# One-axis linear stage, NEMA 17

**Who and why**
- Small machine builders and labs buy motion axes from our catalogue for dispensers, sample handlers and test rigs.
- They want a stepper-driven ball screw stage that bolts down, plugs in and runs.

**Performance**
- Stroke 120 mm.
- 170 N of thrust at 180 mm/s; 330 N held at standstill.
- 230 N resting centrally on a level table, whose height changes by less than 0.1 mm over the stroke.
- Full steps of 0.1 mm or finer; position error within 0.1 mm over the stroke.
- Finds its own zero after switch-on. A slow overrun at either end does no damage.

**Limits**
- 280 x 55 x 65 mm (length, width, height), with everything that stands proud except loose cable.
- Mass 1.3 kg.
- Clean, dry rooms, 10 to 40 °C.
- A 20 N tug on the motor lead must not reach its joints.

**Must fit**
- Motor face to NEMA 17: four M3 on a 31 mm square, 22 mm pilot.
- Customer's plate: M3 holes in two rows 32 mm apart, 40 mm pitch.
- Customer's fixture: four M3 at 25 x 32 mm.
- Customer's driver: 48 V, 2.5 A a phase, 12.5 W at standstill. Home input 5 to 24 V. XH headers, four-pin and three-pin.

**Volume and cost**
- 2,000 a year; factory cost under €120.
- Motor parts may be shared with our 42 mm motor range, which runs to tens of thousands a year.

**Our shop**
- We make stepping motors. We have machining, moulding, presswork, casting, winding and sheet metal, and suppliers for profiles, sintered and forged parts, printing, plating, bearings, guides, screws and electronics.

# The design

## Lead: 330 N against 180 mm/s

A 42 mm stepper of about 48 mm length can hold roughly 0.7 N m. With a ball screw at 90 % efficiency, the thrust is 2π × 0.7 × 0.9 / lead.

| Lead | Held thrust | Speed for 180 mm/s | Full step | Result |
|---|---|---|---|---|
| 4 mm | 990 N | 2,700 rpm | 0.02 mm | current can't build up within a step |
| 8 mm | 495 N | 1,350 rpm | 0.04 mm | chosen, with fewer turns on the poles |
| 12 mm | 330 N | 900 rpm | 0.06 mm | needs the full 0.7 N m; winding too hot |
| 20 mm | 198 N | 540 rpm | 0.10 mm | too weak |

At 2,700 rpm a step lasts 0.11 ms, while the current needs 2.5 A × 2.6 mH / 48 V = 0.14 ms to rise (inductance estimated). Nine turns a pole instead of 27 would cure that, but 8 mm already meets the heat limit at half the speed.

The 0.7 N m takes 27 turns a pole, and that winding draws about 17 W when hot, where the driver gives 12.5 W at standstill. With an 8 mm lead, 330 N takes 330 × 0.008 / (2π × 0.9) = 0.47 N m, which 18 turns give. They also cut the inductance to 2.6 × (18 / 27)² = 1.2 mH, so the current rises in 0.06 ms, and at 1,350 rpm a step lasts 0.22 ms.

Running at 170 N takes 170 × 0.008 / (2π × 0.9) = 0.24 N m. At 1,350 rpm, 18 turns generate the same voltage as 27 turns at 900 rpm, where I would expect 0.5 N m. So I expect the motor to pull out near 0.5 × 18 / 27 = 0.33 N m at that speed on 48 V.

The screw is 8 mm across with three starts. On its 6.66 mm root and about 206 mm between supports it buckles at about 4.6 kN, taken as pinned at both ends. A rolled C7 screw allows about 0.05 mm of lead error in 300 mm. That leaves 0.05 mm of the 0.1 mm limit for the nut's play, growth with heat and the motor's lag, which is up to 0.04 mm at full thrust. I don't pay for a ground one unless that sum fails.

## Fitting the drive into 280 mm

| Layout | Size at the limit | Result |
|---|---|---|
| Stock motor, 25 mm coupling, 20 mm thrust bearing unit | 297 mm long | too long, more parts |
| Motor beside the screw, with a belt | 84 mm wide | too wide |
| Screw fixed in the rotor shaft | 251.5 mm long | chosen |

The length adds up as follows. The table is 50 mm long, and the nut flange and its screw heads add 7 mm. With 120 mm of stroke and 1.5 mm free at each end, the uprights stand 180 mm apart. A 10 mm end block and a 15 mm motor plate make the base 205 mm. The motor adds 46.5 mm.

## Carrying 230 N without sag

Two 8 mm round shafts over 180 mm would sag 115 × 180³ / (48 × 206,000 × 201) = 0.34 mm in mid-stroke. One size 15 miniature rail, screwed down every 40 mm, is supported along its length. Its block is rated at 4.61 kN. Thrust applied at the table top acts 11 mm above the screw, so 330 N tips the block with 3.6 N m, or 136 N at each end of its 26.7 mm body.

The nut sits in an 18 mm bore at mid-height of the 22 mm thick table. This keeps the stage low and leaves 2 mm of metal over the nut.

Both uprights have a notch over the rail and are pushed against the same flank of it, so the rail itself lines up the screw. Thrust acts 27 mm above the base. On the motor plate it pulls each M4 foot screw with 330 × 27 / 7.2 / 2 = 619 N, against about 3.5 kN of preload at 2.8 N m.

The screw's tip runs in a 686 bearing that slides in the end block. Steel and aluminium 200 mm long differ by 0.07 mm over 30 K, and a fixed tip would turn that into thrust.

## Thrust inside the motor

With no separate thrust bearing, the motor's two 608 bearings carry all the thrust. A quarter of their 1.37 kN static rating is 342 N, just above the 330 N.

A spring preload would have to exceed 330 N to stop the rotor shifting, and thrust the other way would then load one bearing with 660 N. Instead, a ring threaded into the front bell clamps bearings and shaft against a shoulder in the rear bell. It goes 20° past the last end play, which advances it 0.03 mm; I estimate 50 N of preload, to be tested.

The screw's stub has a 6 mm pilot under the front bearing and a 5 mm knurl behind it. Torque therefore enters the shaft past the thin front journal.

## Torque from a 42 mm frame

Eight poles stand 45° apart, which is 6.25 pitches of the 50 rotor teeth, so neighbouring poles are a quarter pitch apart as two phases need. Each pole carries 18 turns of 0.45 mm wire in four layers. Four coils use about 5.9 m, which gives 0.65 ohm. Two phases at 2.5 A then give 2 × 2.5² × 0.65 = 8.1 W while cold, and 8.1 × 1.43 = 11.6 W at 130 °C, where class B ends.

The air gap is 0.05 mm. Stamping can't hold that, so the stator bore is honed and the rotor ground as stacks. Spigots on the bells centre them in the honed bore.

## Zero, overrun and leads

A slot sensor sits in a pocket of the motor plate. A flag on the table cuts its beam 1.2 mm before the end of the stroke, and the nut screws meet the plate 1.5 mm after it. The sensor lies 0.5 mm behind the plate's face, so the plate takes the blow. At the other end the table meets the end block.

The motor lead has a moulded bush with wings that catch behind the outlet cover's front wall. Inside, a small board joins its four cores to the phase ends. Both leads are fixed and end in keyed XH plugs.

## Materials and processes

A steel base would weigh 0.55 kg against 0.19 kg in aluminium, and would take the stage past 1.3 kg. At 2,000 a year the bases need only 410 m of bar, so I use stock flat bar and no extrusion die. The motor parts are shared with the 42 mm range, which pays for dies and moulds.

| Pieces | Material | Process |
|---|---|---|
| Base, end block, motor plate, carriage | aluminium 6061-T6 | milled from bar, anodised |
| Front and rear bells | aluminium A380 | die-cast; fits turned |
| Stator and rotor laminations | electrical steel M400-50A | progressive die; air gap faces finished after stacking |
| Insulators | PA6 V0 | moulded |
| Outlet cover | PA6-GF30 V0 | moulded |
| Rotor shaft | stainless 303 | turned, journals ground |
| Rotor spacer | stainless 304 | laser cut |
| Preload ring | brass C360 | turned |
| Flag | steel C45 | laser cut, bent, hardened and tempered |
| Lead board | FR4 | etched |
| Coils | enamelled copper wire | needle wound on the poles |
| Guide, screw and nut, bearings, magnets, sensor, cables, warning label, screws | – | bought; screw ends machined |

## Assembly and service

1. Stack and hone the stator, fit the insulators, wind the coils and stake on the lead board.
2. Bond the rotor on its shaft, grind it, press on the bearings and then the screw.
3. Close the motor, set the ring and magnetise the rotor in place. Solder the lead and fit the cover.
4. Add the motor plate. Run the nut and table onto the screw, then fit the tip bearing and clip.
5. Gauge the rail parallel to the base and screw it down. Set the drive over it, add the end block and tighten the uprights from below.
6. Run the table up near the motor, where the nut squares it, and only then screw it to the guide block.
7. Fit the sensor, stick on the warning label, grease and test.

Screw and rail are open for greasing, and the sensor comes off from outside. Motor and screw are replaced as one unit.

## Check against the brief

| Target | Verdict |
|---|---|
| 120 mm stroke | met; 1.5 mm free at each end |
| 170 N at 180 mm/s | to be tested; needs 0.24 N m, about 0.33 expected |
| 330 N held | to be tested; needs the full 0.47 N m; bearings allow 342 N, which 0.48 N m reaches, so a motor outside that band needs other turns or larger bearings |
| 230 N on the table | met for a central load; guide rated 4.61 kN |
| Height change under 0.1 mm | to be tested on a flat plate; the base has no parallelism tolerance in the model yet and needs one |
| Step 0.1 mm | met, 0.04 mm |
| Error 0.1 mm | not shown; nut play, heat and lag must be added to the lead error, then tested |
| Zero; slow overrun | to be tested |
| 280 x 55 x 65 mm | met, 251.5 x 50 x 56.5 mm |
| 1.3 kg | met by estimate, 1.14 kg; to be weighed |
| 48 V, 2.5 A, 12.5 W | not shown; 8.1 W cold and 11.6 W at 130 °C, plus about 0.7 W in 0.5 m of lead, is too close to call; the coils' resistance spread must be worked out and the power measured at the plug |
| 10 to 40 °C | to be tested; at full standing current I expect about 100 °C in the winding in a 40 °C room, and its limit is 130 °C |
| 20 N tug | to be tested |
| Motor face, hole patterns, plugs, 5 to 24 V home sensor | met; M3 on 31 mm and 22 mm pilot; base rows 32 mm apart at 40 mm pitch; table M3 at 25 x 32 mm; XHP-4 and XHP-3; sensor bought for 5 to 24 V |
| €120 | not costed; served by the rolled screw, no coupling, stock bar and shared motor tooling; parts and labour must be priced before release |

Weak spots, all still open, of which the second must pass its test:
- The screw back-drives, so an upright load falls when power is cut. A label on the side of the motor plate says so and allows upright use only with a brake or counterweight on the load; the catalogue must say the same. Whether buyers need a brake built in has still to be asked.
- The winding's heat is only estimated. With 27 turns it would reach 115 °C at 17 W, which is 95 K above a 20 °C room and may leave nothing under class B's 130 °C in a 40 °C one. With 18 turns I expect 10.6 W at full standing current in a 40 °C room, and so 40 + 95 × 10.6 / 17 = 99 °C. The nylon must stand that too, and so must the motor cable, rated for 105 °C. Where half the held thrust is enough, the driver can halve the current when idle.
- Spigot play, seat position and bearing play can add up to 0.015 + 0.010 + 0.013 = 0.038 mm of the 0.05 mm air gap. The rotor's size tolerance, run-out and bending must fit in the other 0.012 mm; if their sum doesn't, the spigots and seats need closer fits.
- The stops are metal on metal, so homing must be slow; the highest safe speed has to be found and put in the catalogue.

design.py (build123d, millimetres) builds the pieces and their assembly, and ends with product, the parts list, where each made piece names the folder of its shop programs. Its other words: bodies: what moves as one, the first standing still; joins: how the copies of a body hold; joints: a tree, each at 0 in the pose drawn; flexible: thin and springy; couples: gears, screws, belts and cables; cables: drawn only; order: each copy with the way it comes from, and how far; show: about six seconds of the product at work; stands: false if it is held, hung or bolted down; mounted: what a wall, door or bench holds; set: formed after fitting; in_place: wound, tied or threaded where it sits; carries: the load of its use; yearly: how many are made in a year; spec: the ratings, loads, sizes and flows of such a product; lead: screwed in along its way; aside: pushed off its place meanwhile; drives: what moves each axis; tools: tool points with their payload; unit: two parts of one bought reducer or screw; tolerances: datums, sizes and fits that matter, by piece. Part 1 of 2:

FILE: design.py
"""Ball screw linear stage, 42 mm frame.

A hybrid stepper, whose shaft is the ball screw, drives a table along one miniature rail.
x is across the stage, y runs from the end block to the motor, z is up from the mounting face.
"""
import math

from build123d import *


# ---- Holes and edges
EDGE, HOLE_EDGE = 0.3, 0.2  # chamfers on milled edges and on the mouths of screw holes
CLEAR = {1.6: 1.8, 2: 2.4, 2.5: 2.9, 3: 3.4, 4: 4.5}  # clearance holes by thread
PITCH = {1.6: 0.35, 2: 0.4, 2.5: 0.45, 3: 0.5, 4: 0.7}  # coarse threads
TAP_RUN_OUT = 3  # pitches of drilled hole under a blind thread
DRILL_POINT = 140
M3_SINK, M4_SINK = 6, 7.5  # counterbores

# ---- Base
WIDTH, BASE_L, BASE_T = 42, 205, 8.5
HOLE_PITCH, HOLE_COUNT = 40, 5  # rail screws and mounting holes
HOLE_YS = [BASE_L / 2 + HOLE_PITCH * (i - HOLE_COUNT // 2) for i in range(HOLE_COUNT)]
MOUNT_SPAN, MOUNT_SINK, MOUNT_SINK_DEPTH = 32, 6.5, 4.5
FOOT_SPAN, FOOT_SINK_DEPTH, FOOT_THREAD = 24, 4.4, 7  # two M4 from below into each upright
AXIS_H = 27  # screw above the rail seat
AXIS_Z = BASE_T + AXIS_H

# ---- Miniature guide, size 15 (MGN15C)
RAIL_W, RAIL_H, RAIL_EDGE = 15, 10, 0.5
RAIL_L = BASE_L - 1  # flush at the front; its cut rear end stays clear of the motor's face
RAIL_HOLE, RAIL_SINK_DEPTH = 3.5, 4.5
TRACK_X, TRACK_Z, TRACK_D = 7.75, 7, 2.44  # ball tracks
WIRE_SLOT_X, WIRE_SLOT_H = 5, 0.8  # slot for the ball retaining wire
DATUM_GROOVE_X, DATUM_GROOVE_W, DATUM_GROOVE_H = -4.6, 0.8, 0.3  # under the rail, on the side that it is gauged from
GUIDE_W, GUIDE_H, GUIDE_GAP, GUIDE_L, GUIDE_PLAY = 32, 16, 4, 26.7, 0.3
GUIDE_HOLES, GUIDE_THREAD = (25, 20), 4
GUIDE_BALL, GUIDE_BALLS, RETURN_X = 2.38, 29, 12  # ball circuits
CAP_W, CAP_L, WIPER_T = 31, 6.2, 1.5
WIPER_SCREW_SPAN, WIPER_SCREW_Z, WIPER_THREAD = 18.2, 13.4, 3

# ---- Uprights: each is keyed to the rail by its notch
NOTCH_W, NOTCH_H, RELIEF_D = RAIL_W + 0.1, RAIL_H + 0.2, 3.3
BLOCK_T, BOSS_D, SHOULDER_H, SHOULDER_R = 10, 20, 21, 5
PLATE_T, PLATE_H, PLATE_R = 15, AXIS_H + WIDTH / 2, 4
PLATE_Y = BASE_L - PLATE_T
NEMA_SQUARE, PILOT_D, PILOT_H = 31, 22, 2  # NEMA 17 face
MOTOR_SINK_DEPTH = 2.5
POCKET_X, POCKET_H, POCKET_DEPTH, POCKET_R = 12.2, 14.2, 6.8, 1.6  # takes the sensor's jaws

# ---- Home sensor, L-shaped slot type
SENSOR_L, SENSOR_H, SENSOR_BASE, JAW_X, JAW_T = 12, 13.4, 3.9, 12.8, 6
SLOT_H, SLOT_X = 4.8, 19
SENSOR_SCREW_Y, SENSOR_SCREW_SPAN, SENSOR_THREAD = 9, 8, 5
SENSOR_CABLE_D, SENSOR_CABLE_X, SENSOR_CORE_D = 2.7, 22.9, 0.8
SENSOR_RECESS = 0.5  # behind the plate's face, so that an overrun ends on the plate
SENSOR_Y = PLATE_Y + SENSOR_RECESS

# ---- Carriage
TABLE_W, TABLE_L, TABLE_H = 34, 50, 22
TABLE_Y, TABLE_Z = 97.5, BASE_T + GUIDE_H  # its middle, and its underside
TABLE_AXIS = AXIS_Z - TABLE_Z
TABLE_REAR = TABLE_Y + TABLE_L / 2
TABLE_SINK_DEPTH = 5.5
LOAD_HOLES, LOAD_THREAD = (25, 32), 6  # four M3 for the load
SMALL_NUT_BORE, SMALL_NUT_CIRCLE = 15, 21  # the front face takes the family's smaller nut
NUT_HOLE_ANGLES, NUT_THREAD = (30, 150, 210, 330), 4.8
NUT_SEAT_DEPTH = 21
STROKE, HOME = 120, 59  # the family's long bed; the flag cuts the beam 1.2 before HOME; the nut screws meet the motor plate 1.5 after it

# ---- Flag, measured from the carriage's rear face and the screw's axis
FLAG_T, FLAG_R, FLAG_HOLE = 1, 1.5, 2.2
FLAG_FRONT, FLAG_REAR = -13, 6.8
FLAG_LOW, FLAG_TOP = -5.5, 0.4
FLAG_SCREW_YS, FLAG_SCREW_Z, FLAG_THREAD = (-10, -4), -2.5, 5
BLADE_Y, BLADE_END, BLADE_X, BEND_RELIEF = 4.4, 13.2, 13, 1  # only this flat blade enters the sensor's slot, 1.9 from each jaw

# ---- Ball screw 8 x 8 and flanged nut
SCREW_D, LEAD, STARTS, ROOT_D, GROOVE_W = 8, 8, 3, 6.66, 2.2
GROOVE_PITCH = LEAD / STARTS
JOURNAL_D, TIP_Y, TIP_L = 6, 1, 7
TIP_SLOT_W, TIP_SLOT_DEPTH, TIP_SLOT_ANGLE = 0.9, 0.8, 36
CLIP_GROOVE_D, CLIP_GROOVE_W, CLIP_D, CLIP_T, CLIP_ANGLE = 5, 0.7, 10, 0.6, 245  # E-clip GB 896
STUB_D, STUB_L, STUB_PRESS, STUB_PILOT_L = 5, 18, 0.05, 6  # a pilot under the front bearing, then a knurl pressed in behind it
NUT_D, NUT_L, FLANGE_D, FLANGE_H, FLANGE_T, NUT_CIRCLE = 18, 24, 31, 20, 4, 25  # catalogue nut
NUT_Y = TABLE_REAR + FLANGE_T - NUT_L / 2  # the nut's middle
NUT_BORE, BALL_D, BALL_R, BALL_WAY, NUT_BALLS = 8.5, 1.5875, 4.15, 1.7, 49  # inside of the nut
DEFLECTOR_D, DEFLECTOR_T, NUT_RETURN_R = 16.4, 6.8, 6.6
BALL_TURN = [(270, 4.2, 6), (300, 4.85, 6.67), (325, 5.8, 7.5), (348, 6.5, 7.2)]  # angle, radius, z through a deflector

# ---- Bearings: bore, outside, width, inner ring's outside
TIP_BEARING = (JOURNAL_D, 13, 5, 8.2)  # 686
MOTOR_BEARING = (8, 22, 7, 12.5)  # 608: a quarter of its static rating of 1.37 kN bears the peak thrust
SHAFT_D, BEARING_D, BEARING_W, COLLAR_D = MOTOR_BEARING
BEARING_EDGE, SEAT_D = 0.2, BEARING_D + 0.01  # the seats in the bells are a close sliding fit

# ---- Motor bells; z runs outward from the face that lies on the stator
FRONT_BELL_H, STACK_L, REAR_BELL_H, BACK_EDGE = 8, 29.5, 9, 0.5
STACK_Y = BASE_L + FRONT_BELL_H
REAR_Y = STACK_Y + STACK_L
BELL_CORNER_D, BELL_DRAFT, CORE_DRAFT = 54, 1.5, 3
ROOM_APOTHEM, ROOM_DEPTH, ROOM_R, CAST_R = 19.3, 5, 2, 0.8  # room for the end turns
HUB_D, SPIGOT_D, SPIGOT_H, SPIGOT_RELIEF = 26.8, 25.99, 1.5, 0.25  # the spigot centres the bell in the stator's bore
PILOT_FIT_D, PILOT_Z, MOUTH_EDGE = PILOT_D - 0.02, FRONT_BELL_H + PILOT_H, 0.5
FRONT_SEAT_Z, REAR_SEAT_Z, REAR_HOLE_D = 6.5, 7, 12
TIE_L, TIE_SINK_DEPTH = 39, 3  # tie screws and motor screws share four threads and stay 1 apart
RECESS_D, RECESS = 19, 0.3  # ring and rear bell bear on the outer rings only
WINDOW_W, WINDOW_DEPTH, WINDOW_X = 14, 7.5, 16.5  # lets the lead board out

# ---- Stator and rotor laminations
SHEET_T, STATOR_CORNER_D, TIE_HOLE = 0.5, 50, 3.3
STATOR_BORE, AIR_GAP = 26, 0.05
POLES, POLE_W, SHOE_X, YOKE_X, SLOT_MOUTH, SLOT_R = 8, 5.2, 14.4, 18.8, 1.3, 0.25
TEETH, POLE_TEETH, GULLET_D, GULLET_SINK = 50, 6, 1.05, 0.1  # 1.8 degrees a step
POLE_ANGLE, TOOTH_ANGLE = 360 / POLES, 360 / TEETH
INTERLOCK_D, INTERLOCK_H = 1.5, 0.2  # half-sheared pegs lock each sheet into the next, tooth on tooth
STATOR_INTERLOCK_SPANS, ROTOR_INTERLOCK_SPAN = (37.6, 22.6), 12
DIMPLE_D, DIMPLE_DEPTH = 2, 0.6  # in the rear bell, for the last sheet's pegs
ROTOR_D = STATOR_BORE - 2 * AIR_GAP
ROTOR_BORE, ROTOR_PLAY, ROTOR_SHEETS = 11, 0.04, 11  # sheets in each of four stacks
KEY_W, KEY_PLAY, KEY_X, KEYWAY_X = 2, 0.03, 4.7, 4.5  # a tab in each sheet's bore, and its way along the shaft
MAGNET_D, MAGNET_BORE, MAGNET_T = 24, 11.2, 1
SPACER_D, SPACER_BORE, SPACER_T = 14, 11.1, 1  # non-magnetic, between the rotor's two sets
ROTOR_STACK = ROTOR_SHEETS * SHEET_T
ROTOR_SET = 2 * ROTOR_STACK + MAGNET_T
ROTOR_L = 2 * ROTOR_SET + SPACER_T

# ---- Preload ring. Screwed into the front bell's pilot, it clamps both bearings and the shaft against the rear bell's shoulder,
# with no end play and about 50 N of preload. The ring takes the thrust one way, the shoulder the other.
RING_THREAD, RING_PITCH, RING_BORE, RING_Y = 15, 0.5, 9.3, BASE_L - PILOT_H
PIN_HOLE_D, PIN_HOLE_DEPTH, PIN_CIRCLE, PIN_ANGLE = 1.5, 2, 12, -33
RING_FLANGE_D, RING_FLANGE_T = 21.5, 1.3
RING_RELIEF_D, RELIEF_W, RING_TRAVEL = 14.3, 1, 0.3
RING_NOSE_L = PILOT_Z - FRONT_SEAT_Z + RING_TRAVEL
RING_L = RING_NOSE_L + RING_FLANGE_T

# ---- Rotor shaft, all
FRONT_BEARING_Y, REAR_BEARING_Y = RING_Y + RING_L, REAR_Y + REAR_SEAT_Z - BEARING_W
ROTOR_GAP, UNDERCUT_D = 0.5, 7.7  # the rotor's gap to the front bearing; reliefs at the shoulders
ROTOR_Y = FRONT_BEARING_Y + BEARING_W + ROTOR_GAP
JOURNAL_PRESS = 0.004  # the middle of k5
PILOT_DEPTH, SHAFT_BORE_DEPTH, CENTRE_DEPTH = STUB_PILOT_L + 1, STUB_L + 3, 2
SHAFT_Y = FRONT_BEARING_Y
SHAFT_COLLAR_Z, SHAFT_TAIL_Z = ROTOR_Y + ROTOR_L - SHAFT_Y, REAR_BEARING_Y - SHAFT_Y
SHAFT_L = SHAFT_TAIL_Z + BEARING_W

MOULD_DRAFT, LINER_DRAFT, MOULD_R = 1, 0.5, 0.3
LINER_T, LINER_PLAY, LINER_L, LINER_MOUTH = 0.92, 0.03, STACK_L / 2 - 0.2, 2.3
DECK_T, DECK_X, RIM_APOTHEM, RIM_H, LIP_W = 0.8, 14.1, 18.7, 3.8, 8.6
LINED = LINER_T + LINER_PLAY
COIL_PLAY, COIL_TURNS, WIRE_D = 0.02, 18, 0.45  # nested layers of 5, 4, 5 and 4 turns
COIL_BUILD, COIL_R = 1.8, 0.5  # the four layers' height; 1.9 stays free between neighbouring coils, for a winding needle 1 thick
PEG_X, PEG_SPAN, PEG_D, PEG_HOLE, POST_D, POST_H = 19.4, 9.4, 1.1, 1.2, 2.2, 5  # the phase ends pass under the board
STAKE_D, STAKE_H = 2, 0.7  # a peg's head, formed hot over the board
BOARD_T, BOARD_X, BOARD_STEP_X, BOARD_END_X, BOARD_W, TONGUE_W = 0.8, 17.6, 20.8, 26.7, 12, 9.2
COIL_PADS = [(20.8, y) for y in (-3, -1, 1, 3)]  # outside the insulator's rim, away from the coils
LEAD_PADS = [(25.2, -2), (23, -1.1), (23, 1.1), (25.2, 2)]
PAD_NETS = ("B+", "A+", "A-", "B-")
COIL_PAD_HOLE, LEAD_PAD_HOLE, CORE_D = 0.7, 0.9, 1.3

# ---- Outlet cover and cable bush; z runs out from the motor's side, y along the motor from the stack's rear face
COVER_W, COVER_T, COVER_WALL, COVER_CORNER = 23, 3.5, 1.4, 0.9
HOOD_H, HOOD_W, HOOD_TOP_W, HOOD_LIP, HOOD_LIP_T = 8, 17, 11, 0.8, 1.2
COVER_ROOM_W = 13
COVER_SCREW_SPAN, COVER_SCREW_Y, COVER_SEAT, COVER_SINK, COVER_THREAD = 18, 6.3, 1.7, 3.4, 3
MOTOR_CABLE_D, CABLE_H = 6, 3.3
BUSH_R, BUSH_FLANGE_T, NOSE_R, NOSE_TIP_R, NOSE_L = 4.7, 1.5, 4, 3.5, 4.5
NECK_R, NECK_L, WING_W, WING_T, WING_H = 3.7, 1.6, 10, 1.4, 5.5  # the wings behind the cover's front wall take a pull on the cable
BUSH_END = NECK_L + WING_T

# ---- Drive
# The peak thrust is what the motor holds at rest, with 2.5 A in both phases. The running thrust takes 0.24 N m:
# on 48 V the motor pulls out near 0.33 N m at full speed; on 24 V it gives that thrust up to half speed.
HOLDING_TORQUE, SCREW_EFFICIENCY, RUNNING_THRUST, SPEED, RATED_LOAD = 0.467, 0.9, 170, 180, 230
PEAK_THRUST = round(2000 * math.pi * HOLDING_TORQUE * SCREW_EFFICIENCY / LEAD)

UP = (Align.CENTER, Align.CENTER, Align.MIN)
DOWN = (Align.CENTER, Align.CENTER, Align.MAX)
STANDING = (Align.CENTER, Align.MIN)
RIGHTWARD = (Align.MIN, Align.CENTER)


def polar(radius, angle):
    return radius * math.cos(math.radians(angle)), radius * math.sin(math.radians(angle))


def grid(across, along):
    return [(i * across / 2, j * along / 2) for i, j in ((-1, -1), (1, -1), (1, 1), (-1, 1))]


def lean(height, draft):
    return height * math.tan(math.radians(draft))


def drill_depth(size, thread):
    return thread + TAP_RUN_OUT * PITCH[size]


def turned(*profile):
    """A solid of revolution about z from (diameter, z) corners."""
    with BuildPart() as solid:
        with BuildSketch(Plane.XZ):
            with BuildLine():
                Polyline(*[(d / 2, z) for d, z in profile], close=True)
            make_face()
        revolve(axis=Axis.Z)
    return solid.part


def drilled(d, depth):
    """A blind hole with its drill point, running down from z = 0."""
    return turned((0, 0), (d, 0), (d, -depth), (0, -depth - lean(d / 2, 90 - DRILL_POINT / 2)))


def tapped(size, thread):
    """A blind tapped hole, running down from z = 0."""
    core, depth = size - PITCH[size], drill_depth(size, thread)
    return turned((0, 0), (size + 2 * HOLE_EDGE, 0), (size, -HOLE_EDGE), (size, -thread),
                  (core, -thread), (core, -depth), (0, -depth - lean(core / 2, 90 - DRILL_POINT / 2)))


def end_edges(part, axis=Axis.Z):
    """The outlines of a part's two end faces."""
    faces = part.faces().sort_by(axis)
    return faces[0].outer_wire().edges() + faces[-1].outer_wire().edges()


def mouths(part, d):
    """The rims of the holes of one size in a part's top face."""
    return part.faces().sort_by(Axis.Z)[-1].edges().filter_by(GeomType.CIRCLE).filter_by(lambda rim: math.isclose(2 * rim.radius, d))


# ======================================================================= frame

FOOT_HOLES = [(side * FOOT_SPAN / 2, y) for y in (BLOCK_T / 2, PLATE_Y + PLATE_T / 2) for side in (-1, 1)]
MOUNT_HOLES = [(side * MOUNT_SPAN / 2, y) for side in (-1, 1) for y in HOLE_YS[::side]]
RELIEFS = [(side * RAIL_W / 2, RAIL_H) for side in (-1, 1)]
MOTOR_HOLES = grid(NEMA_SQUARE, NEMA_SQUARE)


def make_base():
    with BuildPart() as base:
        Box(WIDTH, BASE_L, BASE_T, align=(Align.CENTER, Align.MIN, Align.MIN))
        chamfer(end_edges(base), EDGE)
        with Locations(*[(x, y, BASE_T) for x, y in MOUNT_HOLES]):
            CounterBoreHole(CLEAR[3] / 2, MOUNT_SINK / 2, MOUNT_SINK_DEPTH)
        chamfer(mouths(base, MOUNT_SINK), HOLE_EDGE)
        with Locations(*[(0, y, BASE_T) for y in HOLE_YS]):
            Hole(3 / 2)  # M3 for the rail
        with Locations(*[Location((x, y, 0), (180, 0, 0)) for x, y in FOOT_HOLES]):
            CounterBoreHole(CLEAR[4] / 2, M4_SINK / 2, FOOT_SINK_DEPTH)
    return base.part


def upright(outline, thickness):
    """What both uprights share: the foot on y = 0, the front face on z = 0, the rail's notch and two M4."""
    with BuildPart() as blank:
        extrude(outline, amount=thickness, dir=(0, 0, -1))
        chamfer(end_edges(blank), EDGE)
        with BuildSketch() as notch:
            Rectangle(NOTCH_W, NOTCH_H, align=STANDING)
            Trapezoid(NOTCH_W + 2 * EDGE, EDGE, 45, align=STANDING)
            with Locations(*RELIEFS):
                Circle(RELIEF_D / 2)
        extrude(notch.sketch, amount=thickness, dir=(0, 0, -1), mode=Mode.SUBTRACT)
        with BuildSketch(Plane.XZ) as lead_in:  # for the rail's end
            with Locations((0, -thickness)):
                Trapezoid(NOTCH_W + 2 * EDGE, EDGE, 45, align=STANDING)
        extrude(lead_in.sketch, amount=-RAIL_H, mode=Mode.SUBTRACT)
        with Locations(*[Location((side * FOOT_SPAN / 2, 0, -thickness / 2), (90, 0, 0)) for side in (-1, 1)]):
            add(tapped(4, FOOT_THREAD), mode=Mode.SUBTRACT)
    return blank.part


def through_bore(d, thickness):
    """A bore down from z = 0 with a lead-in at both ends."""
    mouth = d + 2 * EDGE
    return turned((0, 0), (mouth, 0), (d, -EDGE), (d, EDGE - thickness), (mouth, -thickness), (0, -thickness))


def end_block_outline():
    with BuildSketch() as outline:
        Rectangle(WIDTH, SHOULDER_H, align=STANDING)
        Rectangle(BOSS_D, AXIS_H, align=STANDING)
        with Locations((0, AXIS_H)):
            Circle(BOSS_D / 2)
        fillet(outline.vertices().filter_by(lambda v: abs(v.Y - SHOULDER_H) < 0.01), SHOULDER_R)
    return outline.sketch


def make_end_block():
    with BuildPart() as block:
        add(upright(end_block_outline(), BLOCK_T))
        with Locations((0, AXIS_H)):
            add(through_bore(TIP_BEARING[1], BLOCK_T), mode=Mode.SUBTRACT)  # H7; the 686 bearing floats in it
    return block.part


def motor_plate_outline():
    with BuildSketch() as outline:
        Rectangle(WIDTH, PLATE_H, align=STANDING)
        fillet(outline.vertices().group_by(Axis.Y)[-1], PLATE_R)
    return outline.sketch


def make_motor_plate():
    with BuildPart() as plate:
        add(upright(motor_plate_outline(), PLATE_T))
        with Locations((0, AXIS_H)):
            add(through_bore(PILOT_D, PLATE_T), mode=Mode.SUBTRACT)  # NEMA 17 pilot, H7
            with Locations(*MOTOR_HOLES):
                CounterBoreHole(CLEAR[3] / 2, M3_SINK / 2, MOTOR_SINK_DEPTH)
        chamfer(mouths(plate, M3_SINK), HOLE_EDGE)
        with BuildSketch():
            with Locations((POCKET_X, AXIS_H)):
                RectangleRounded(WIDTH / 2, POCKET_H, POCKET_R, align=RIGHTWARD)
        extrude(amount=-POCKET_DEPTH, mode=Mode.SUBTRACT)
        with Locations(*[Location((WIDTH / 2, AXIS_H + side * SENSOR_SCREW_SPAN / 2, -SENSOR_RECESS - SENSOR_SCREW_Y), (0, 90, 0)) for side in (-1, 1)]):
            add(tapped(2.5, SENSOR_THREAD), mode=Mode.SUBTRACT)
    return plate.part


# ==================================================================== carriage

def make_carriage():
    rear = Plane((0, TABLE_L / 2, TABLE_AXIS), x_dir=(1, 0, 0), z_dir=(0, 1, 0))
    front = Plane((0, -TABLE_L / 2, TABLE_AXIS), x_dir=(1, 0, 0), z_dir=(0, -1, 0))
    with BuildPart() as table:
        Box(TABLE_W, TABLE_L, TABLE_H, align=UP)
        chamfer(table.edges(), EDGE)
        with Locations((0, 0, TABLE_H)):
            with Locations(*grid(*GUIDE_HOLES)):
                CounterBoreHole(CLEAR[3] / 2, M3_SINK / 2, TABLE_SINK_DEPTH)
            with Locations(*grid(*LOAD_HOLES)):
                add(tapped(3, LOAD_THREAD), mode=Mode.SUBTRACT)
        chamfer(mouths(table, M3_SINK), HOLE_EDGE)
        with Locations(rear):
            add(turned((0, 0), (NUT_D + 2 * EDGE, 0), (NUT_D, -EDGE), (NUT_D, -NUT_SEAT_DEPTH), (0, -NUT_SEAT_DEPTH)), mode=Mode.SUBTRACT)  # H7; it centres the nut
            with Locations(*[polar(NUT_CIRCLE / 2, a) for a in NUT_HOLE_ANGLES]):
                add(tapped(3, NUT_THREAD), mode=Mode.SUBTRACT)
        with Locations(front):
            add(through_bore(SMALL_NUT_BORE, TABLE_L), mode=Mode.SUBTRACT)
            with Locations(*[polar(SMALL_NUT_CIRCLE / 2, a) for a in NUT_HOLE_ANGLES]):
                add(tapped(3, NUT_THREAD), mode=Mode.SUBTRACT)
        with Locations(*[Location((TABLE_W / 2, TABLE_L / 2 + y, TABLE_AXIS + FLAG_SCREW_Z), (0, 90, 0)) for y in FLAG_SCREW_YS]):
            add(tapped(2, FLAG_THREAD), mode=Mode.SUBTRACT)
    return table.part


FLAG_BEND_Z = -FLAG_T / 2 - FLAG_R  # where the bend begins
BLADE_REACH = TABLE_W / 2 - BLADE_X
FLAG_WALL = [(BLADE_Y, FLAG_BEND_Z), (BLADE_Y - BEND_RELIEF, FLAG_BEND_Z), (BLADE_Y - BEND_RELIEF, FLAG_TOP), (FLAG_FRONT, FLAG_TOP),
             (FLAG_FRONT, FLAG_LOW), (FLAG_REAR, FLAG_LOW), (FLAG_REAR, FLAG_BEND_Z)]
FLAG_BLADE = [(-FLAG_R, FLAG_REAR), (-FLAG_R, FLAG_REAR + BEND_RELIEF), (0, FLAG_REAR + BEND_RELIEF), (0, BLADE_END),
              (-BLADE_REACH, BLADE_END), (-BLADE_REACH, BLADE_Y), (-FLAG_R, BLADE_Y)]


def make_flag():
    """It lies on the carriage's side at x = 0; its blade is bent inward behind the nut's flange, at the height of the screw."""
    with BuildPart() as flag:
        with BuildSketch(Plane.YZ):
            Polygon(*FLAG_WALL, align=None)
            with Locations(*[(y, FLAG_SCREW_Z) for y in FLAG_SCREW_YS]):
                Circle(FLAG_HOLE / 2, mode=Mode.SUBTRACT)
        extrude(amount=FLAG_T)
        with BuildSketch(Plane.XZ.offset(-FLAG_REAR)):
            with BuildLine():
                inner = CenterArc((-FLAG_R, FLAG_BEND_Z), FLAG_R, 0, 90)
                outer = CenterArc((-FLAG_R, FLAG_BEND_Z), FLAG_R + FLAG_T, 0, 90)
                Line(inner @ 0, outer @ 0)
                Line(inner @ 1, outer @ 1)
            make_face()
        extrude(amount=FLAG_REAR - BLADE_Y)
        with BuildSketch():
            Polygon(*FLAG_BLADE, align=None)
        extrude(amount=FLAG_T / 2, both=True)
    return flag.part


# ======================================================================= motor

def motor_outline(corner_d, inset=0.0):
    """The 42 mm square with turned corners."""
    with BuildSketch() as outline:
        Rectangle(WIDTH - 2 * inset, WIDTH - 2 * inset)
        Circle(corner_d / 2 - inset, mode=Mode.INTERSECT)
    return outline.sketch


def octagon(apothem, radius=0):
    with BuildSketch() as outline:
        RegularPolygon(apothem, POLES, major_radius=False, rotation=POLE_ANGLE / 2)
        if radius:
            fillet(outline.vertices(), radius)
    return outline.sketch


def drafted(low, high, z0, z1):
    """A solid between two outlines at two heights."""
    with BuildPart() as solid:
        for outline, z in ((low, z0), (high, z1)):
            with BuildSketch(Plane.XY.offset(z)):
                add(outline)
        loft(ruled=True)
    return solid.part


def slot_corners(inset=0.0):
    """A winding slot, centred on x between two poles, moved in from the iron by inset."""
    half, flank = POLE_ANGLE / 2, POLE_W / 2 + inset
    shoe, yoke = SHOE_X + inset, YOKE_X - inset
    lower = [Vector(u, v).rotate(Axis.Z, -half) for u, v in ((shoe, lean(shoe, half)), (shoe, flank), (yoke, flank), (yoke, lean(yoke, half)))]
    return [(p.X, p.Y) for p in lower] + [(p.X, -p.Y) for p in lower[2:0:-1]]


def winding_slot(inset, mouth, radius=0):
    """The slot with its mouth toward the bore."""
    with BuildSketch() as slot:
        Polygon(*slot_corners(inset), align=None)
        if radius:
            fillet(sorted(slot.vertices(), key=lambda v: (round(v.X, 3), v.Y))[1:], radius)
        with Locations((STATOR_BORE / 2 - 1, 0)):
            Rectangle(YOKE_X - STATOR_BORE / 2, mouth, align=RIGHTWARD)
    return slot.sketch


def round_the_poles():
    """One place for each slot."""
    return PolarLocations(0, POLES, start_angle=POLE_ANGLE / 2)


STATOR_GULLETS = [polar(STATOR_BORE / 2 + GULLET_SINK, POLE_ANGLE * pole + TOOTH_ANGLE * (i + 1 - POLE_TEETH / 2)) for pole in range(POLES) for i in range(POLE_TEETH - 1)]
# The teeth stand a quarter of their pitch off the key, so a stack that is turned over stands half a tooth on.
ROTOR_GULLETS = [polar(ROTOR_D / 2 - GULLET_SINK, TOOTH_ANGLE * (i + 0.25)) for i in range(TEETH)]
STATOR_INTERLOCKS = grid(*STATOR_INTERLOCK_SPANS)
ROTOR_INTERLOCKS = grid(ROTOR_INTERLOCK_SPAN, ROTOR_INTERLOCK_SPAN)


def make_stator_lamination():
    with BuildPart() as sheet:
        with BuildSketch():
            add(motor_outline(STATOR_CORNER_D))
            Circle(STATOR_BORE / 2, mode=Mode.SUBTRACT)
            with round_the_poles():
                add(winding_slot(0, SLOT_MOUTH, SLOT_R), mode=Mode.SUBTRACT)
            with Locations(*STATOR_GULLETS):
                Circle(GULLET_D / 2, mode=Mode.SUBTRACT)
            with Locations(*MOTOR_HOLES):
                Circle(TIE_HOLE / 2, mode=Mode.SUBTRACT)
        extrude(amount=SHEET_T)
        with Locations(*STATOR_INTERLOCKS):
            Cylinder(INTERLOCK_D / 2, SHEET_T + INTERLOCK_H, align=UP)
            Cylinder(INTERLOCK_D / 2, INTERLOCK_H, align=UP, mode=Mode.SUBTRACT)
    return sheet.part


def make_rotor_lamination():
    with BuildPart() as sheet:
        with BuildSketch():
            Circle(ROTOR_D / 2)
            Circle(ROTOR_BORE / 2, mode=Mode.SUBTRACT)
            with Locations((KEY_X, 0)):
                Rectangle(KEY_W, KEY_W - KEY_PLAY, align=RIGHTWARD)
            with Locations(*ROTOR_GULLETS):
                Circle(GULLET_D / 2, mode=Mode.SUBTRACT)
        extrude(amount=SHEET_T)
        with Locations(*ROTOR_INTERLOCKS):
            Cylinder(INTERLOCK_D / 2, SHEET_T + INTERLOCK_H, align=UP)
            Cylinder(INTERLOCK_D / 2, INTERLOCK_H, align=UP, mode=Mode.SUBTRACT)
    return sheet.part


def bell_body(z0, z1, edge=0.0):
    """The drafted outside of a bell, with a chamfer round its outer face."""
    with BuildPart() as body:
        for z, inset in [(z0, 0), (z1 - edge, 0), (z1, edge)][:3 if edge else 2]:
            with BuildSketch(Plane.XY.offset(z)):
                add(motor_outline(BELL_CORNER_D, lean(z, BELL_DRAFT) + inset))
        loft(ruled=True)
    return body.part


def bell_room(low=0.0):
    """The ring-shaped room for the end turns, between rim and hub."""
    with BuildPart() as room:
        add(drafted(octagon(ROOM_APOTHEM + lean(low, CORE_DRAFT), ROOM_R), octagon(ROOM_APOTHEM - lean(ROOM_DEPTH, CORE_DRAFT), ROOM_R), -low, ROOM_DEPTH))
        add(turned((0, -low), (HUB_D - 2 * lean(low, CORE_DRAFT), -low), (HUB_D + 2 * lean(ROOM_DEPTH, CORE_DRAFT), ROOM_DEPTH), (0, ROOM_DEPTH)), mode=Mode.SUBTRACT)
        fillet(room.edges().group_by(Axis.Z)[-1], CAST_R)
    return room.part


def bell_window(low=0.0):
    """The notch in the rear bell's rim."""
    with BuildPart() as window:
        for z in (-low, WINDOW_DEPTH):
            inset = lean(z, CORE_DRAFT)
            with BuildSketch(Plane.XY.offset(z)):
                with Locations((WINDOW_X + inset, 0)):
                    RectangleRounded(WIDTH / 4 - 2 * inset, WINDOW_W - 2 * inset, 1, align=RIGHTWARD)
        loft(ruled=True)
    return window.part


def tie_sink():
    """A cored seat for a tie screw's head, down from the rear bell's back."""
    return turned((0, -TIE_SINK_DEPTH), (M3_SINK, -TIE_SINK_DEPTH), (M3_SINK + 2 * lean(TIE_SINK_DEPTH + 1, CORE_DRAFT), 1), (0, 1))


def bell(height, edge=0.0):
    """What both bells share: rim, floor, hub and spigot."""
    with BuildPart() as blank:
        add(bell_body(0, height, edge))
        add(bell_room(), mode=Mode.SUBTRACT)
        with Locations((0, 0, SPIGOT_RELIEF)):
            Cylinder(HUB_D / 2 + 1, SPIGOT_RELIEF, align=DOWN, mode=Mode.SUBTRACT)
        add(turned((0, -SPIGOT_H), (SPIGOT_D - 2 * EDGE, -SPIGOT_H), (SPIGOT_D, EDGE - SPIGOT_H), (SPIGOT_D, SPIGOT_RELIEF), (0, SPIGOT_RELIEF)))
    return blank.part


def bearing_seat(depth):
    return turned((0, -SPIGOT_H), (SEAT_D + 2 * EDGE, -SPIGOT_H), (SEAT_D, EDGE - SPIGOT_H), (SEAT_D, depth), (0, depth))


def make_front_bell():
    with BuildPart() as front:
        add(bell(FRONT_BELL_H))
        add(turned((0, FRONT_BELL_H), (PILOT_FIT_D, FRONT_BELL_H), (PILOT_FIT_D, PILOT_Z - EDGE), (PILOT_FIT_D - 2 * EDGE, PILOT_Z), (0, PILOT_Z)))
        add(bearing_seat(FRONT_SEAT_Z), mode=Mode.SUBTRACT)
        add(turned((0, 0), (RING_THREAD, 0), (RING_THREAD, PILOT_Z - MOUTH_EDGE), (RING_THREAD + 2 * MOUTH_EDGE, PILOT_Z), (0, PILOT_Z)), mode=Mode.SUBTRACT)  # M15 x 0.5
        with Locations(*MOTOR_HOLES):
            Hole(3 / 2)  # M3 through: motor screws from the front, tie screws from behind
    return front.part


COVER_FACE = Plane((WIDTH / 2, 0, 0), x_dir=(0, 1, 0), z_dir=(1, 0, lean(1, BELL_DRAFT))).location  # the rear bell's drafted side
COVER_SCREWS = [(side * COVER_SCREW_SPAN / 2, COVER_SCREW_Y) for side in (-1, 1)]


def make_rear_bell():
    with BuildPart() as rear:
        add(bell(REAR_BELL_H, BACK_EDGE))
        add(bearing_seat(REAR_SEAT_Z), mode=Mode.SUBTRACT)
        Cylinder(RECESS_D / 2, REAR_SEAT_Z + RECESS, align=UP, mode=Mode.SUBTRACT)
        add(bell_window(), mode=Mode.SUBTRACT)
        Hole(REAR_HOLE_D / 2)  # a gauge reads the end play here
        with Locations(*[(x, y, REAR_BELL_H) for x, y in MOTOR_HOLES]):
            add(tie_sink(), mode=Mode.SUBTRACT)
            Hole(CLEAR[3] / 2)
        with Locations(*[Location(at, (180, 0, 0)) for at in STATOR_INTERLOCKS]):
            add(drilled(DIMPLE_D, DIMPLE_DEPTH), mode=Mode.SUBTRACT)
        with Locations(*[COVER_FACE * Pos(at) for at in COVER_SCREWS]):
            add(tapped(1.6, COVER_THREAD), mode=Mode.SUBTRACT)
    return rear.part


def make_rotor_shaft():
    """z runs from its nose toward the rear."""
    seat, journal = ROTOR_BORE - ROTOR_PLAY, SHAFT_D + JOURNAL_PRESS
    with BuildPart() as shaft:
        add(turned(
            (0, 0), (journal - 2 * EDGE, 0), (journal, EDGE), (journal, BEARING_W - RELIEF_W),  # front journal
            (UNDERCUT_D, BEARING_W - RELIEF_W), (UNDERCUT_D, BEARING_W),
            (seat - 2 * EDGE, BEARING_W), (seat, BEARING_W + EDGE), (seat, SHAFT_COLLAR_Z),  # the stacks are bonded on here
            (COLLAR_D, SHAFT_COLLAR_Z), (COLLAR_D, SHAFT_TAIL_Z),
            (UNDERCUT_D, SHAFT_TAIL_Z), (UNDERCUT_D, SHAFT_TAIL_Z + RELIEF_W),
            (journal, SHAFT_TAIL_Z + RELIEF_W), (journal, SHAFT_L - EDGE), (journal - 2 * EDGE, SHAFT_L), (0, SHAFT_L)))  # rear journal
        with BuildSketch():
            with Locations((KEYWAY_X, 0)):
                Rectangle(COLLAR_D / 2, KEY_W, align=RIGHTWARD)
        extrude(amount=SHAFT_L, mode=Mode.SUBTRACT)
        with Locations(Rotation(180, 0, 0)):  # reamed for the screw's pilot and knurl
            add(drilled(STUB_D, SHAFT_BORE_DEPTH), mode=Mode.SUBTRACT)
            add(drilled(JOURNAL_D, PILOT_DEPTH), mode=Mode.SUBTRACT)
            Cone(JOURNAL_D / 2, JOURNAL_D / 2 + EDGE, EDGE, align=DOWN, mode=Mode.SUBTRACT)
        with Locations((0, 0, SHAFT_L)):  # centre hole, 60 degrees
            Cone(0, lean(CENTRE_DEPTH, 30), CENTRE_DEPTH, align=DOWN, mode=Mode.SUBTRACT)
    return shaft.part


def make_rotor_spacer():
    with BuildPart() as spacer:
        Cylinder(SPACER_D / 2, SPACER_T, align=UP)
        Hole(SPACER_BORE / 2)
    return spacer.part


PIN_HOLES = [polar(PIN_CIRCLE / 2, a) for a in (0, 180)]


def make_preload_ring():
    """z runs from its face toward the bearing."""
    relief, floor = RING_NOSE_L - RELIEF_W, RING_L - RECESS
    with BuildPart() as ring:
        add(turned(
            (RING_BORE, 0), (RING_THREAD - 2 * EDGE, 0), (RING_THREAD, EDGE), (RING_THREAD, relief),  # M15 x 0.5
            (RING_RELIEF_D, relief), (RING_RELIEF_D, RING_NOSE_L), (RING_FLANGE_D, RING_NOSE_L), (RING_FLANGE_D, RING_L),
            (RECESS_D, RING_L), (RECESS_D, floor), (RING_BORE, floor)))
        with Locations(*[Location(at, (180, 0, 0)) for at in PIN_HOLES]):
            add(drilled(PIN_HOLE_D, PIN_HOLE_DEPTH), mode=Mode.SUBTRACT)  # for a pin spanner
    return ring.part


def liner():
    """The C that lines one slot, running down from z = 0."""
    with BuildPart() as tube:
        with BuildSketch(-Plane.XY):
            Polygon(*slot_corners(LINER_PLAY), align=None)
            add(winding_slot(LINED, LINER_MOUTH, MOULD_R), mode=Mode.SUBTRACT)
        extrude(amount=LINER_L)
        draft(tube.faces().sort_by(Axis.Z)[1:-1], neutral_plane=-Plane.XY, angle=LINER_DRAFT)
    return tube.part


def lip_section(thinner):
    with BuildSketch() as section:
        with Locations((SHOE_X + LINED / 2, 0)):
            Rectangle(LINED - 2 * thinner, LIP_W - 2 * thinner)
    return section.sketch


def insulator():
    """A deck on the stack's end at z = 0, with a rim and lips above it and a liner for each slot below."""
    top, inside = lean(RIM_H - DECK_T, MOULD_DRAFT), YOKE_X - LINED
    with BuildPart() as rim:
        add(drafted(octagon(RIM_APOTHEM, 1), octagon(RIM_APOTHEM - top, 1), DECK_T, RIM_H))
        add(drafted(octagon(inside), octagon(inside + top), DECK_T, RIM_H), mode=Mode.SUBTRACT)
    with BuildPart() as former:
        with BuildSketch():
            add(octagon(YOKE_X, MOULD_R))
            add(octagon(DECK_X), mode=Mode.SUBTRACT)
            with round_the_poles():
                add(winding_slot(LINED, LINER_MOUTH, MOULD_R), mode=Mode.SUBTRACT)
        extrude(amount=DECK_T)
        add(rim.part)
        with PolarLocations(0, POLES):
            add(drafted(lip_section(0), lip_section(top), DECK_T, RIM_H))
        with round_the_poles():
            add(liner())
    return former.part


def make_front_insulator():
    with BuildPart() as front:
        add(insulator())
    return front.part


PEGS = [(PEG_X, side * PEG_SPAN / 2) for side in (-1, 1)]


def make_rear_insulator(head=STAKE_D):
    """With two posts and pegs for the lead board; as moulded, a peg's head is no wider than the peg."""
    board = POST_H + BOARD_T
    with BuildPart() as rear:
        add(insulator())
        with Locations(*PEGS):
            Cone(POST_D / 2, POST_D / 2 - lean(POST_H, MOULD_DRAFT), POST_H, align=UP)
            Cylinder(PEG_D / 2, board, align=UP)
            with Locations((0, 0, board)):
                Cylinder(head / 2, STAKE_H * (STAKE_D / head) ** 2, align=UP)
    return rear.part


def board_outline():
    half = [(BOARD_X, BOARD_W / 2), (BOARD_STEP_X, BOARD_W / 2), (BOARD_STEP_X, TONGUE_W / 2), (BOARD_END_X, TONGUE_W / 2)]
    with BuildSketch() as outline:
        Polygon(*[(x, -y) for x, y in half], *half[::-1], align=None)
        fillet(outline.vertices(), 0.6)
    return outline.sketch


def make_lead_board():
    with BuildPart() as board:
        extrude(board_outline(), amount=BOARD_T)
        for places, d in ((PEGS, PEG_HOLE), (COIL_PADS, COIL_PAD_HOLE), (LEAD_PADS, LEAD_PAD_HOLE)):
            with Locations(*places):
                Hole(d / 2)
    return board.part


def hood(front=0.0, proud=0.0):
    """A block with sloping shoulders on the cover's flange, from front to its rear face."""
    with BuildPart() as solid:
        for z, width in ((COVER_T, HOOD_W), (HOOD_H, HOOD_TOP_W)):
            with BuildSketch(Plane.XY.offset(z)):
                with Locations((0, (front + REAR_BELL_H) / 2)):
                    RectangleRounded(width + 2 * proud, REAR_BELL_H - front - 2 * lean(z, MOULD_DRAFT), MOULD_R)
        loft(ruled=True)
    return solid.part


def arch(radius, y0, y1):
    """A round-topped bar over the cable, from y0 to y1, with draft on its flanks."""
    shoulder = Vector(0, CABLE_H) + Vector(polar(radius, MOULD_DRAFT))
    foot = shoulder.X + lean(shoulder.Y, MOULD_DRAFT)
    with BuildPart() as bar:
        with BuildSketch(Plane.XZ.offset(-y1)):
            with BuildLine():
                crown = ThreePointArc(shoulder, (0, CABLE_H + radius), (-shoulder.X, shoulder.Y))
                Polyline(crown @ 1, (-foot, 0), (foot, 0), crown @ 0)
            make_face()
        extrude(amount=y1 - y0)
    return bar.part


def cover_room():
    """The inside of the outlet cover: a room for the lead board, and an arch through the front wall for the bush's neck."""
    with BuildPart() as room:
        for z, width in ((0, COVER_ROOM_W), (COVER_T, COVER_ROOM_W - 2 * lean(COVER_T, 2 * MOULD_DRAFT)), (HOOD_H - COVER_WALL, TONGUE_W + COVER_WALL)):
            side = lean(z, 2 * MOULD_DRAFT)
            with BuildSketch(Plane.XY.offset(z)):
                with Locations((0, REAR_BELL_H / 2)):
                    RectangleRounded(width, REAR_BELL_H - 2 * (COVER_WALL + side), 0.5)
        loft(ruled=True)
        fillet(room.edges().group_by(Axis.Z)[-1], MOULD_R)
        add(arch(NECK_R, -1, BUSH_END + MOULD_R))
    return room.part


COVER_FRONT = Plane((0, 0, 0), z_dir=(0, 1, -lean(1, CORE_DRAFT)))


def make_outlet_cover():
    with BuildPart() as cover:
        with BuildSketch() as flange:
            Rectangle(COVER_W, REAR_BELL_H, align=STANDING)
            fillet(flange.vertices().group_by(Axis.Y)[-1], 0.5)
            chamfer(flange.vertices().group_by(Axis.Y)[0], COVER_CORNER)
        extrude(amount=COVER_T, taper=MOULD_DRAFT)
        add(hood())
        add(hood(REAR_BELL_H - HOOD_LIP_T, HOOD_LIP))  # a lip along its rear edge
        split(bisect_by=COVER_FRONT)
        add(cover_room(), mode=Mode.SUBTRACT)
        with Locations(*[(x, y, COVER_SEAT) for x, y in COVER_SCREWS]):
            Cone(COVER_SINK / 2, COVER_SINK / 2 + lean(HOOD_H, MOULD_DRAFT), HOOD_H, align=UP, mode=Mode.SUBTRACT)
            Hole(CLEAR[1.6] / 2)
    return cover.part


# ================================================================ bought parts

def rail_section(play=0.0):
    with BuildSketch() as section:
        with Locations((0, -play)):
            Rectangle(RAIL_W + 2 * play, RAIL_H + 2 * play, align=STANDING)
        chamfer(section.vertices(), RAIL_EDGE)
    return section.sketch


def make_rail():
    with BuildPart() as rail:
        with BuildSketch(Plane.XZ):
            add(rail_section())
            with Locations((0, TRACK_Z)):
                with GridLocations(2 * TRACK_X, 1, 2, 1):
                    Circle(TRACK_D / 2, mode=Mode.SUBTRACT)
                    SlotOverall(2 * (TRACK_X - WIRE_SLOT_X), WIRE_SLOT_H, mode=Mode.SUBTRACT)
            with Locations((DATUM_GROOVE_X, 0)):
                Rectangle(DATUM_GROOVE_W, DATUM_GROOVE_H, align=STANDING, mode=Mode.SUBTRACT)
        extrude(amount=-RAIL_L)
        with Locations(*[(0, y, RAIL_H) for y in HOLE_YS]):
            CounterBoreHole(RAIL_HOLE / 2, M3_SINK / 2, RAIL_SINK_DEPTH)
    return rail.part


CIRCUIT_X, CIRCUIT_R = (TRACK_X + RETURN_X) / 2, (RETURN_X - TRACK_X) / 2
WIPER_SCREWS = [(side * WIPER_SCREW_SPAN / 2, WIPER_SCREW_Z) for side in (-1, 1)]


def guide_section(width, top, play, screw=None):
    """A saddle over the rail, with two screw holes if they go through."""
    with BuildSketch() as section:
        with Locations((0, GUIDE_GAP)):
            Rectangle(width, top - GUIDE_GAP, align=STANDING)
        chamfer(section.vertices(), EDGE)
        add(rail_section(play), mode=Mode.SUBTRACT)
        if screw:
            with Locations(*WIPER_SCREWS):
                Circle(screw / 2, mode=Mode.SUBTRACT)
    return section.sketch


def make_guide_block():
    with BuildPart() as block:
        with BuildSketch(Plane.XZ):
            add(guide_section(GUIDE_W, GUIDE_H, GUIDE_PLAY))
            with Locations(*[(side * x, TRACK_Z) for x in (TRACK_X, RETURN_X) for side in (-1, 1)]):
                Circle(TRACK_D / 2, mode=Mode.SUBTRACT)
        extrude(amount=GUIDE_L / 2, both=True)
        with Locations(*[(x, y, GUIDE_H) for x, y in grid(*GUIDE_HOLES)]):
            Hole(3 / 2, GUIDE_THREAD)
        with Locations(*[Location((x, end * GUIDE_L / 2, z), (90, 0, 0)) for x, z in WIPER_SCREWS for end in (-1, 1)]):
            Hole(2 / 2, WIPER_THREAD)
    return block.part


def make_return_cap():
    """It lies on the block's end at y = 0 and turns the balls round."""
    with BuildPart() as cap:
        with BuildSketch(Plane.XZ):
            add(guide_section(CAP_W, GUIDE_H - EDGE, GUIDE_PLAY, 2.1))
        extrude(amount=CAP_L)
        with Locations(*[(side * CIRCUIT_X, 0, TRACK_Z) for side in (-1, 1)]):
            Torus(CIRCUIT_R, TRACK_D / 2, mode=Mode.SUBTRACT)
    return cap.part


def make_wiper():
    with BuildPart() as wiper:
        with BuildSketch(Plane.XZ):
            add(guide_section(CAP_W, GUIDE_H - EDGE, 0.05, 2.1))
        extrude(amount=WIPER_T)
    return wiper.part


def ball_train(path, count, d):
    """The balls of one circuit, drawn as one chain."""
    with BuildPart() as train:
        for i in range(count):
            with Locations(Plane(path @ (i / count), z_dir=path % (i / count))):
                Sphere(d / 2)
    return train.part


def make_guide_balls():
    with BuildSketch() as circuit:
        SlotCenterToCenter(GUIDE_L, 2 * CIRCUIT_R, rotation=90)
    return ball_train(circuit.wire(), GUIDE_BALLS, GUIDE_BALL)


THREAD_L = SHAFT_Y - TIP_Y - TIP_L
TIP_BEARING_Y = TIP_Y + TIP_L - TIP_BEARING[2]


def make_ball_screw():
    """z runs from the tip toward the motor."""
    clip, stub = TIP_L - TIP_BEARING[2], TIP_L + THREAD_L
    pilot, knurl, past = JOURNAL_D - 0.01, STUB_D + STUB_PRESS, SCREW_D / 2 + 0.2
    first = (NUT_Y - TIP_Y) % GROOVE_PITCH - LEAD  # in step with the nut's tracks
    with BuildPart() as groove:
        with BuildLine() as turn:
            Helix(LEAD, LEAD, SCREW_D / 2)
        with BuildSketch(Plane.XZ):
            with BuildLine():
                flanks = ThreePointArc((past, -GROOVE_W / 2), (ROOT_D / 2, 0), (past, GROOVE_W / 2))
                Line(flanks @ 1, flanks @ 0)
            make_face()
        sweep(path=turn.line, is_frenet=True)
    with BuildPart() as screw:
        with Locations(Rotation(0, 0, 45)):
            add(turned((0, 0), (JOURNAL_D - 1, 0), (JOURNAL_D, 0.5), (JOURNAL_D, clip - CLIP_GROOVE_W), (CLIP_GROOVE_D, clip - CLIP_GROOVE_W), (CLIP_GROOVE_D, clip),
                       (JOURNAL_D, clip), (JOURNAL_D, TIP_L), (SCREW_D, TIP_L), (SCREW_D, stub),
                       (pilot, stub), (pilot, stub + STUB_PILOT_L - EDGE), (knurl, stub + STUB_PILOT_L), (knurl, stub + STUB_L - 0.5), (knurl - 1, stub + STUB_L), (0, stub + STUB_L)))
        with Locations(*[(0, 0, first + i * GROOVE_PITCH) for i in range(int((stub - first) / GROOVE_PITCH) + 2)]):
            add(groove.part, mode=Mode.SUBTRACT)
        Box(SCREW_D, TIP_SLOT_W, TIP_SLOT_DEPTH, rotation=(0, 0, TIP_SLOT_ANGLE), align=UP, mode=Mode.SUBTRACT)
    return screw.part


NUT_STEEL = NUT_L / 2 - DEFLECTOR_T  # the tracks run this far each way from the nut's middle


def nut_track():
    """The loaded way of one ball circuit."""
    return Edge.make_helix(LEAD, 2 * NUT_STEEL, BALL_R).rotate(Axis.Z, -360 * NUT_STEEL / LEAD).translate((0, 0, -NUT_STEEL))


def nut_turn():
    """From the track's end, through a deflector, into the return hole."""
    track = nut_track()
    points = [track @ 1, *[(*polar(r, a), z) for a, r, z in BALL_TURN], (NUT_RETURN_R, 0, NUT_STEEL)]
    return Edge.make_spline([Vector(p) for p in points], [track % 1, Vector(0, 0, -1)])


def ball_way(path):
    with BuildPart() as way:
        with BuildSketch(Plane(path @ 0, z_dir=path % 0)):
            Circle(BALL_WAY / 2)
        sweep(path=path)
    return way.part


def make_ball_nut():
    """z = 0 is its middle; the flange is at +z."""
    body, half = NUT_D - 0.02, NUT_L / 2
    with BuildPart() as nut:
        with BuildSketch(Plane.XY.offset(half)):
            Circle(FLANGE_D / 2)
            Rectangle(FLANGE_D + 1, FLANGE_H, mode=Mode.INTERSECT)
            with Locations(*[polar(NUT_CIRCLE / 2, a) for a in NUT_HOLE_ANGLES]):
                Circle(CLEAR[3] / 2, mode=Mode.SUBTRACT)
        extrude(amount=-FLANGE_T)
        add(turned((0, -half), (body - 2 * EDGE, -half), (body, EDGE - half), (body, half), (0, half)))
        Hole(NUT_BORE / 2)
        with PolarLocations(0, STARTS):
            add(ball_way(Edge.make_helix(LEAD, NUT_L - 4, BALL_R).rotate(Axis.Z, -360 * (half - 2) / LEAD).translate((0, 0, 2 - half))), mode=Mode.SUBTRACT)
        with Locations((0, 0, half), (0, 0, -half)):
            Cylinder(DEFLECTOR_D / 2, 2 * DEFLECTOR_T, mode=Mode.SUBTRACT)
        with PolarLocations(NUT_RETURN_R, STARTS):
            Hole(BALL_WAY / 2)
    return nut.part


def make_deflector():
    """Measured from the nut's middle."""
    with BuildPart() as deflector:
        add(turned((NUT_BORE, NUT_STEEL), (DEFLECTOR_D, NUT_STEEL), (DEFLECTOR_D, NUT_L / 2), (NUT_BORE, NUT_L / 2)))
        turn = nut_turn()
        way = Wire([Edge.make_line(turn @ 0 - (turn % 0) * 3, turn @ 0), turn, Edge.make_line(turn @ 1, turn @ 1 + turn % 1)])
        with PolarLocations(0, STARTS):
            add(ball_way(way), mode=Mode.SUBTRACT)
    return deflector.part


def make_nut_balls():
    turn = nut_turn()
    back = Edge.make_line((NUT_RETURN_R, 0, NUT_STEEL), (NUT_RETURN_R, 0, -NUT_STEEL))
    return ball_train(Wire([nut_track(), turn, back, turn.rotate(Axis.X, 180)]), NUT_BALLS, BALL_D)

def make_inner_ring(bore, outside, width, land):
    with BuildPart() as ring:
        add(turned((bore + 2 * BEARING_EDGE, 0), (land, 0), (land, width), (bore + 2 * BEARING_EDGE, width), (bore, width - BEARING_EDGE), (bore, BEARING_EDGE)))
        with Locations((0, 0, width / 2)):
            Torus((bore + outside) / 4, 0.14 * (outside - bore) + 0.01, mode=Mode.SUBTRACT)  # raceway
    return ring.part


def make_outer_ring(bore, outside, width, land):
    """With its balls, cage and two shields."""
    face, shield = outside - 1.6, land + 0.2
    with BuildPart() as ring:
        add(turned((face, 0), (outside - 2 * BEARING_EDGE, 0), (outside, BEARING_EDGE), (outside, width - BEARING_EDGE), (outside - 2 * BEARING_EDGE, width), (face, width),
                   (face, width - EDGE), (shield, width - EDGE), (shield, EDGE), (face, EDGE)))
        with Locations((0, 0, width / 2)):
            Torus((bore + outside) / 4, 0.14 * (outside - bore))  # the row of balls
    return ring.part


def make_e_clip():
    """Its mouth opens toward +x."""
    with BuildPart() as clip:
        with BuildSketch():
            Circle(CLIP_D / 2)
            Circle(CLIP_GROOVE_D / 2, mode=Mode.SUBTRACT)
            Polygon((0, 0), polar(CLIP_D, -48), polar(CLIP_D, 48), align=None, mode=Mode.SUBTRACT)
            with BuildLine(mode=Mode.PRIVATE) as relief:
                CenterArc((0, 0), CLIP_GROOVE_D / 2 + 0.2, 88, 56)
            SlotArc(relief.wire(), 1.1, mode=Mode.SUBTRACT)
            SlotArc(relief.wire(), 1.1, rotation=128, mode=Mode.SUBTRACT)
        extrude(amount=CLIP_T)
    return clip.part


def make_magnet():
    with BuildPart() as ring:
        Cylinder(MAGNET_D / 2, MAGNET_T, align=UP)
        Hole(MAGNET_BORE / 2)
    return ring.part


def make_cable_bush():
    """Moulded on the motor cable's jacket: nose, flange, neck and wings."""
    along = Plane((0, -NOSE_L, CABLE_H), z_dir=(0, 1, 0))
    with BuildPart() as bush:
        with Locations(along):
            Cone(NOSE_TIP_R, NOSE_R, NOSE_L - BUSH_FLANGE_T, align=UP)
        split(bisect_by=Plane.XY)
        add(arch(BUSH_R, -BUSH_FLANGE_T, 0))
        add(arch(NECK_R, 0, BUSH_END))
        with Locations((0, NECK_L)):
            Box(WING_W, WING_T, WING_H, align=(Align.CENTER, Align.MIN, Align.MIN))
        with Locations(along):
            Hole(MOTOR_CABLE_D / 2)
    return bush.part


COIL_X = (SHOE_X + YOKE_X) / 2


def make_coil():
    """Wound round the pole on +x; z = 0 is the stack's middle."""
    across, along = POLE_W + 2 * LINED, STACK_L + 2 * DECK_T
    inner, outer = SHOE_X + LINED + COIL_PLAY, YOKE_X - LINED - COIL_PLAY
    with BuildPart() as coil:
        with BuildSketch(Plane.YZ.offset(outer).reverse()):
            RectangleRounded(across + 2 * COIL_BUILD, along + 2 * COIL_BUILD, COIL_BUILD)
        extrude(amount=outer - inner)
        fillet(end_edges(coil, Axis.X), COIL_R)
        Box(2 * YOKE_X, across, along, mode=Mode.SUBTRACT)
        ends = coil.faces().sort_by(Axis.X)
        chamfer([edge for end in (ends[0], ends[-1]) for edge in end.inner_wires()[0].edges()], MOULD_R)
    return coil.part


def make_home_sensor():
    """x = 0 lies on the motor plate's side, y = 0 is its front, z = 0 the middle of its slot."""
    jaw, root = JAW_X - WIDTH / 2, SLOT_X - WIDTH / 2
    with BuildPart() as sensor:
        with BuildSketch():
            Polygon((jaw, 0), (SENSOR_BASE, 0), (SENSOR_BASE, SENSOR_L), (0, SENSOR_L), (0, JAW_T), (jaw, JAW_T), align=None)
        extrude(amount=SENSOR_H / 2, both=True)
        chamfer(sensor.edges().filter_by(Axis.Y).group_by(Axis.X)[0], 0.4)
        with Locations((root, JAW_T / 2)):
            Box(WIDTH, JAW_T, SLOT_H, align=(Align.MAX, Align.CENTER, Align.CENTER), mode=Mode.SUBTRACT)
        with Locations((SENSOR_BASE - 1.2, 0)):
            Box(1, 1, 3.4, mode=Mode.SUBTRACT)  # window of the case's latch
        with Locations(*[Location((SENSOR_BASE, SENSOR_SCREW_Y, side * SENSOR_SCREW_SPAN / 2), (0, 90, 0)) for side in (-1, 1)]):
            Hole(CLEAR[2.5] / 2)
    return sensor.part


PLUG_L, PLUG_H, PLUG_PITCH = 7.8, 4.1, 2.5  # JST XH


def make_plug(ways):
    """It lies on z = 0; the leads enter at x = 0."""
    width = PLUG_PITCH * ways + 0.7
    with BuildPart() as plug:
        Box(PLUG_L, width, PLUG_H, align=(Align.MIN, Align.CENTER, Align.MIN))
        with Locations(*[(PLUG_L, side * (width / 2 - 1.5), PLUG_H) for side in (-1, 1)]):
            Box(PLUG_L - 2, 0.8, 0.7, align=(Align.MAX, Align.CENTER, Align.MIN))  # keys
        with Locations(*[(PLUG_L, PLUG_PITCH * (i - (ways - 1) / 2), PLUG_H / 2) for i in range(ways)]):
            Box(PLUG_L, 1, 1, mode=Mode.SUBTRACT)
    return plug.part


LABEL_L, LABEL_W, LABEL_T = 32, 12, 0.2


def make_warning_label():
    """It lies on z = 0."""
    with BuildPart() as label:
        with BuildSketch():
            RectangleRounded(LABEL_L, LABEL_W, 1)
        extrude(amount=LABEL_T)
    return label.part


def shank(size, length):
    lead = 0.12 * size
    return (0, -length), (size - 2 * lead, -length), (size, lead - length), (size, 0)


def make_cap_screw(size, length):
    """ISO 4762"""
    head, key = {3: (5.5, 2.5), 4: (7, 3)}[size]
    with BuildPart() as screw:
        add(turned(*shank(size, length), (head, 0), (head, 0.9 * size), (head - 0.2 * size, size), (0, size)))
        with BuildSketch(Plane.XY.offset(size)):
            RegularPolygon(key / 2, 6, major_radius=False)
        extrude(amount=-0.55 * size, mode=Mode.SUBTRACT)
    return screw.part
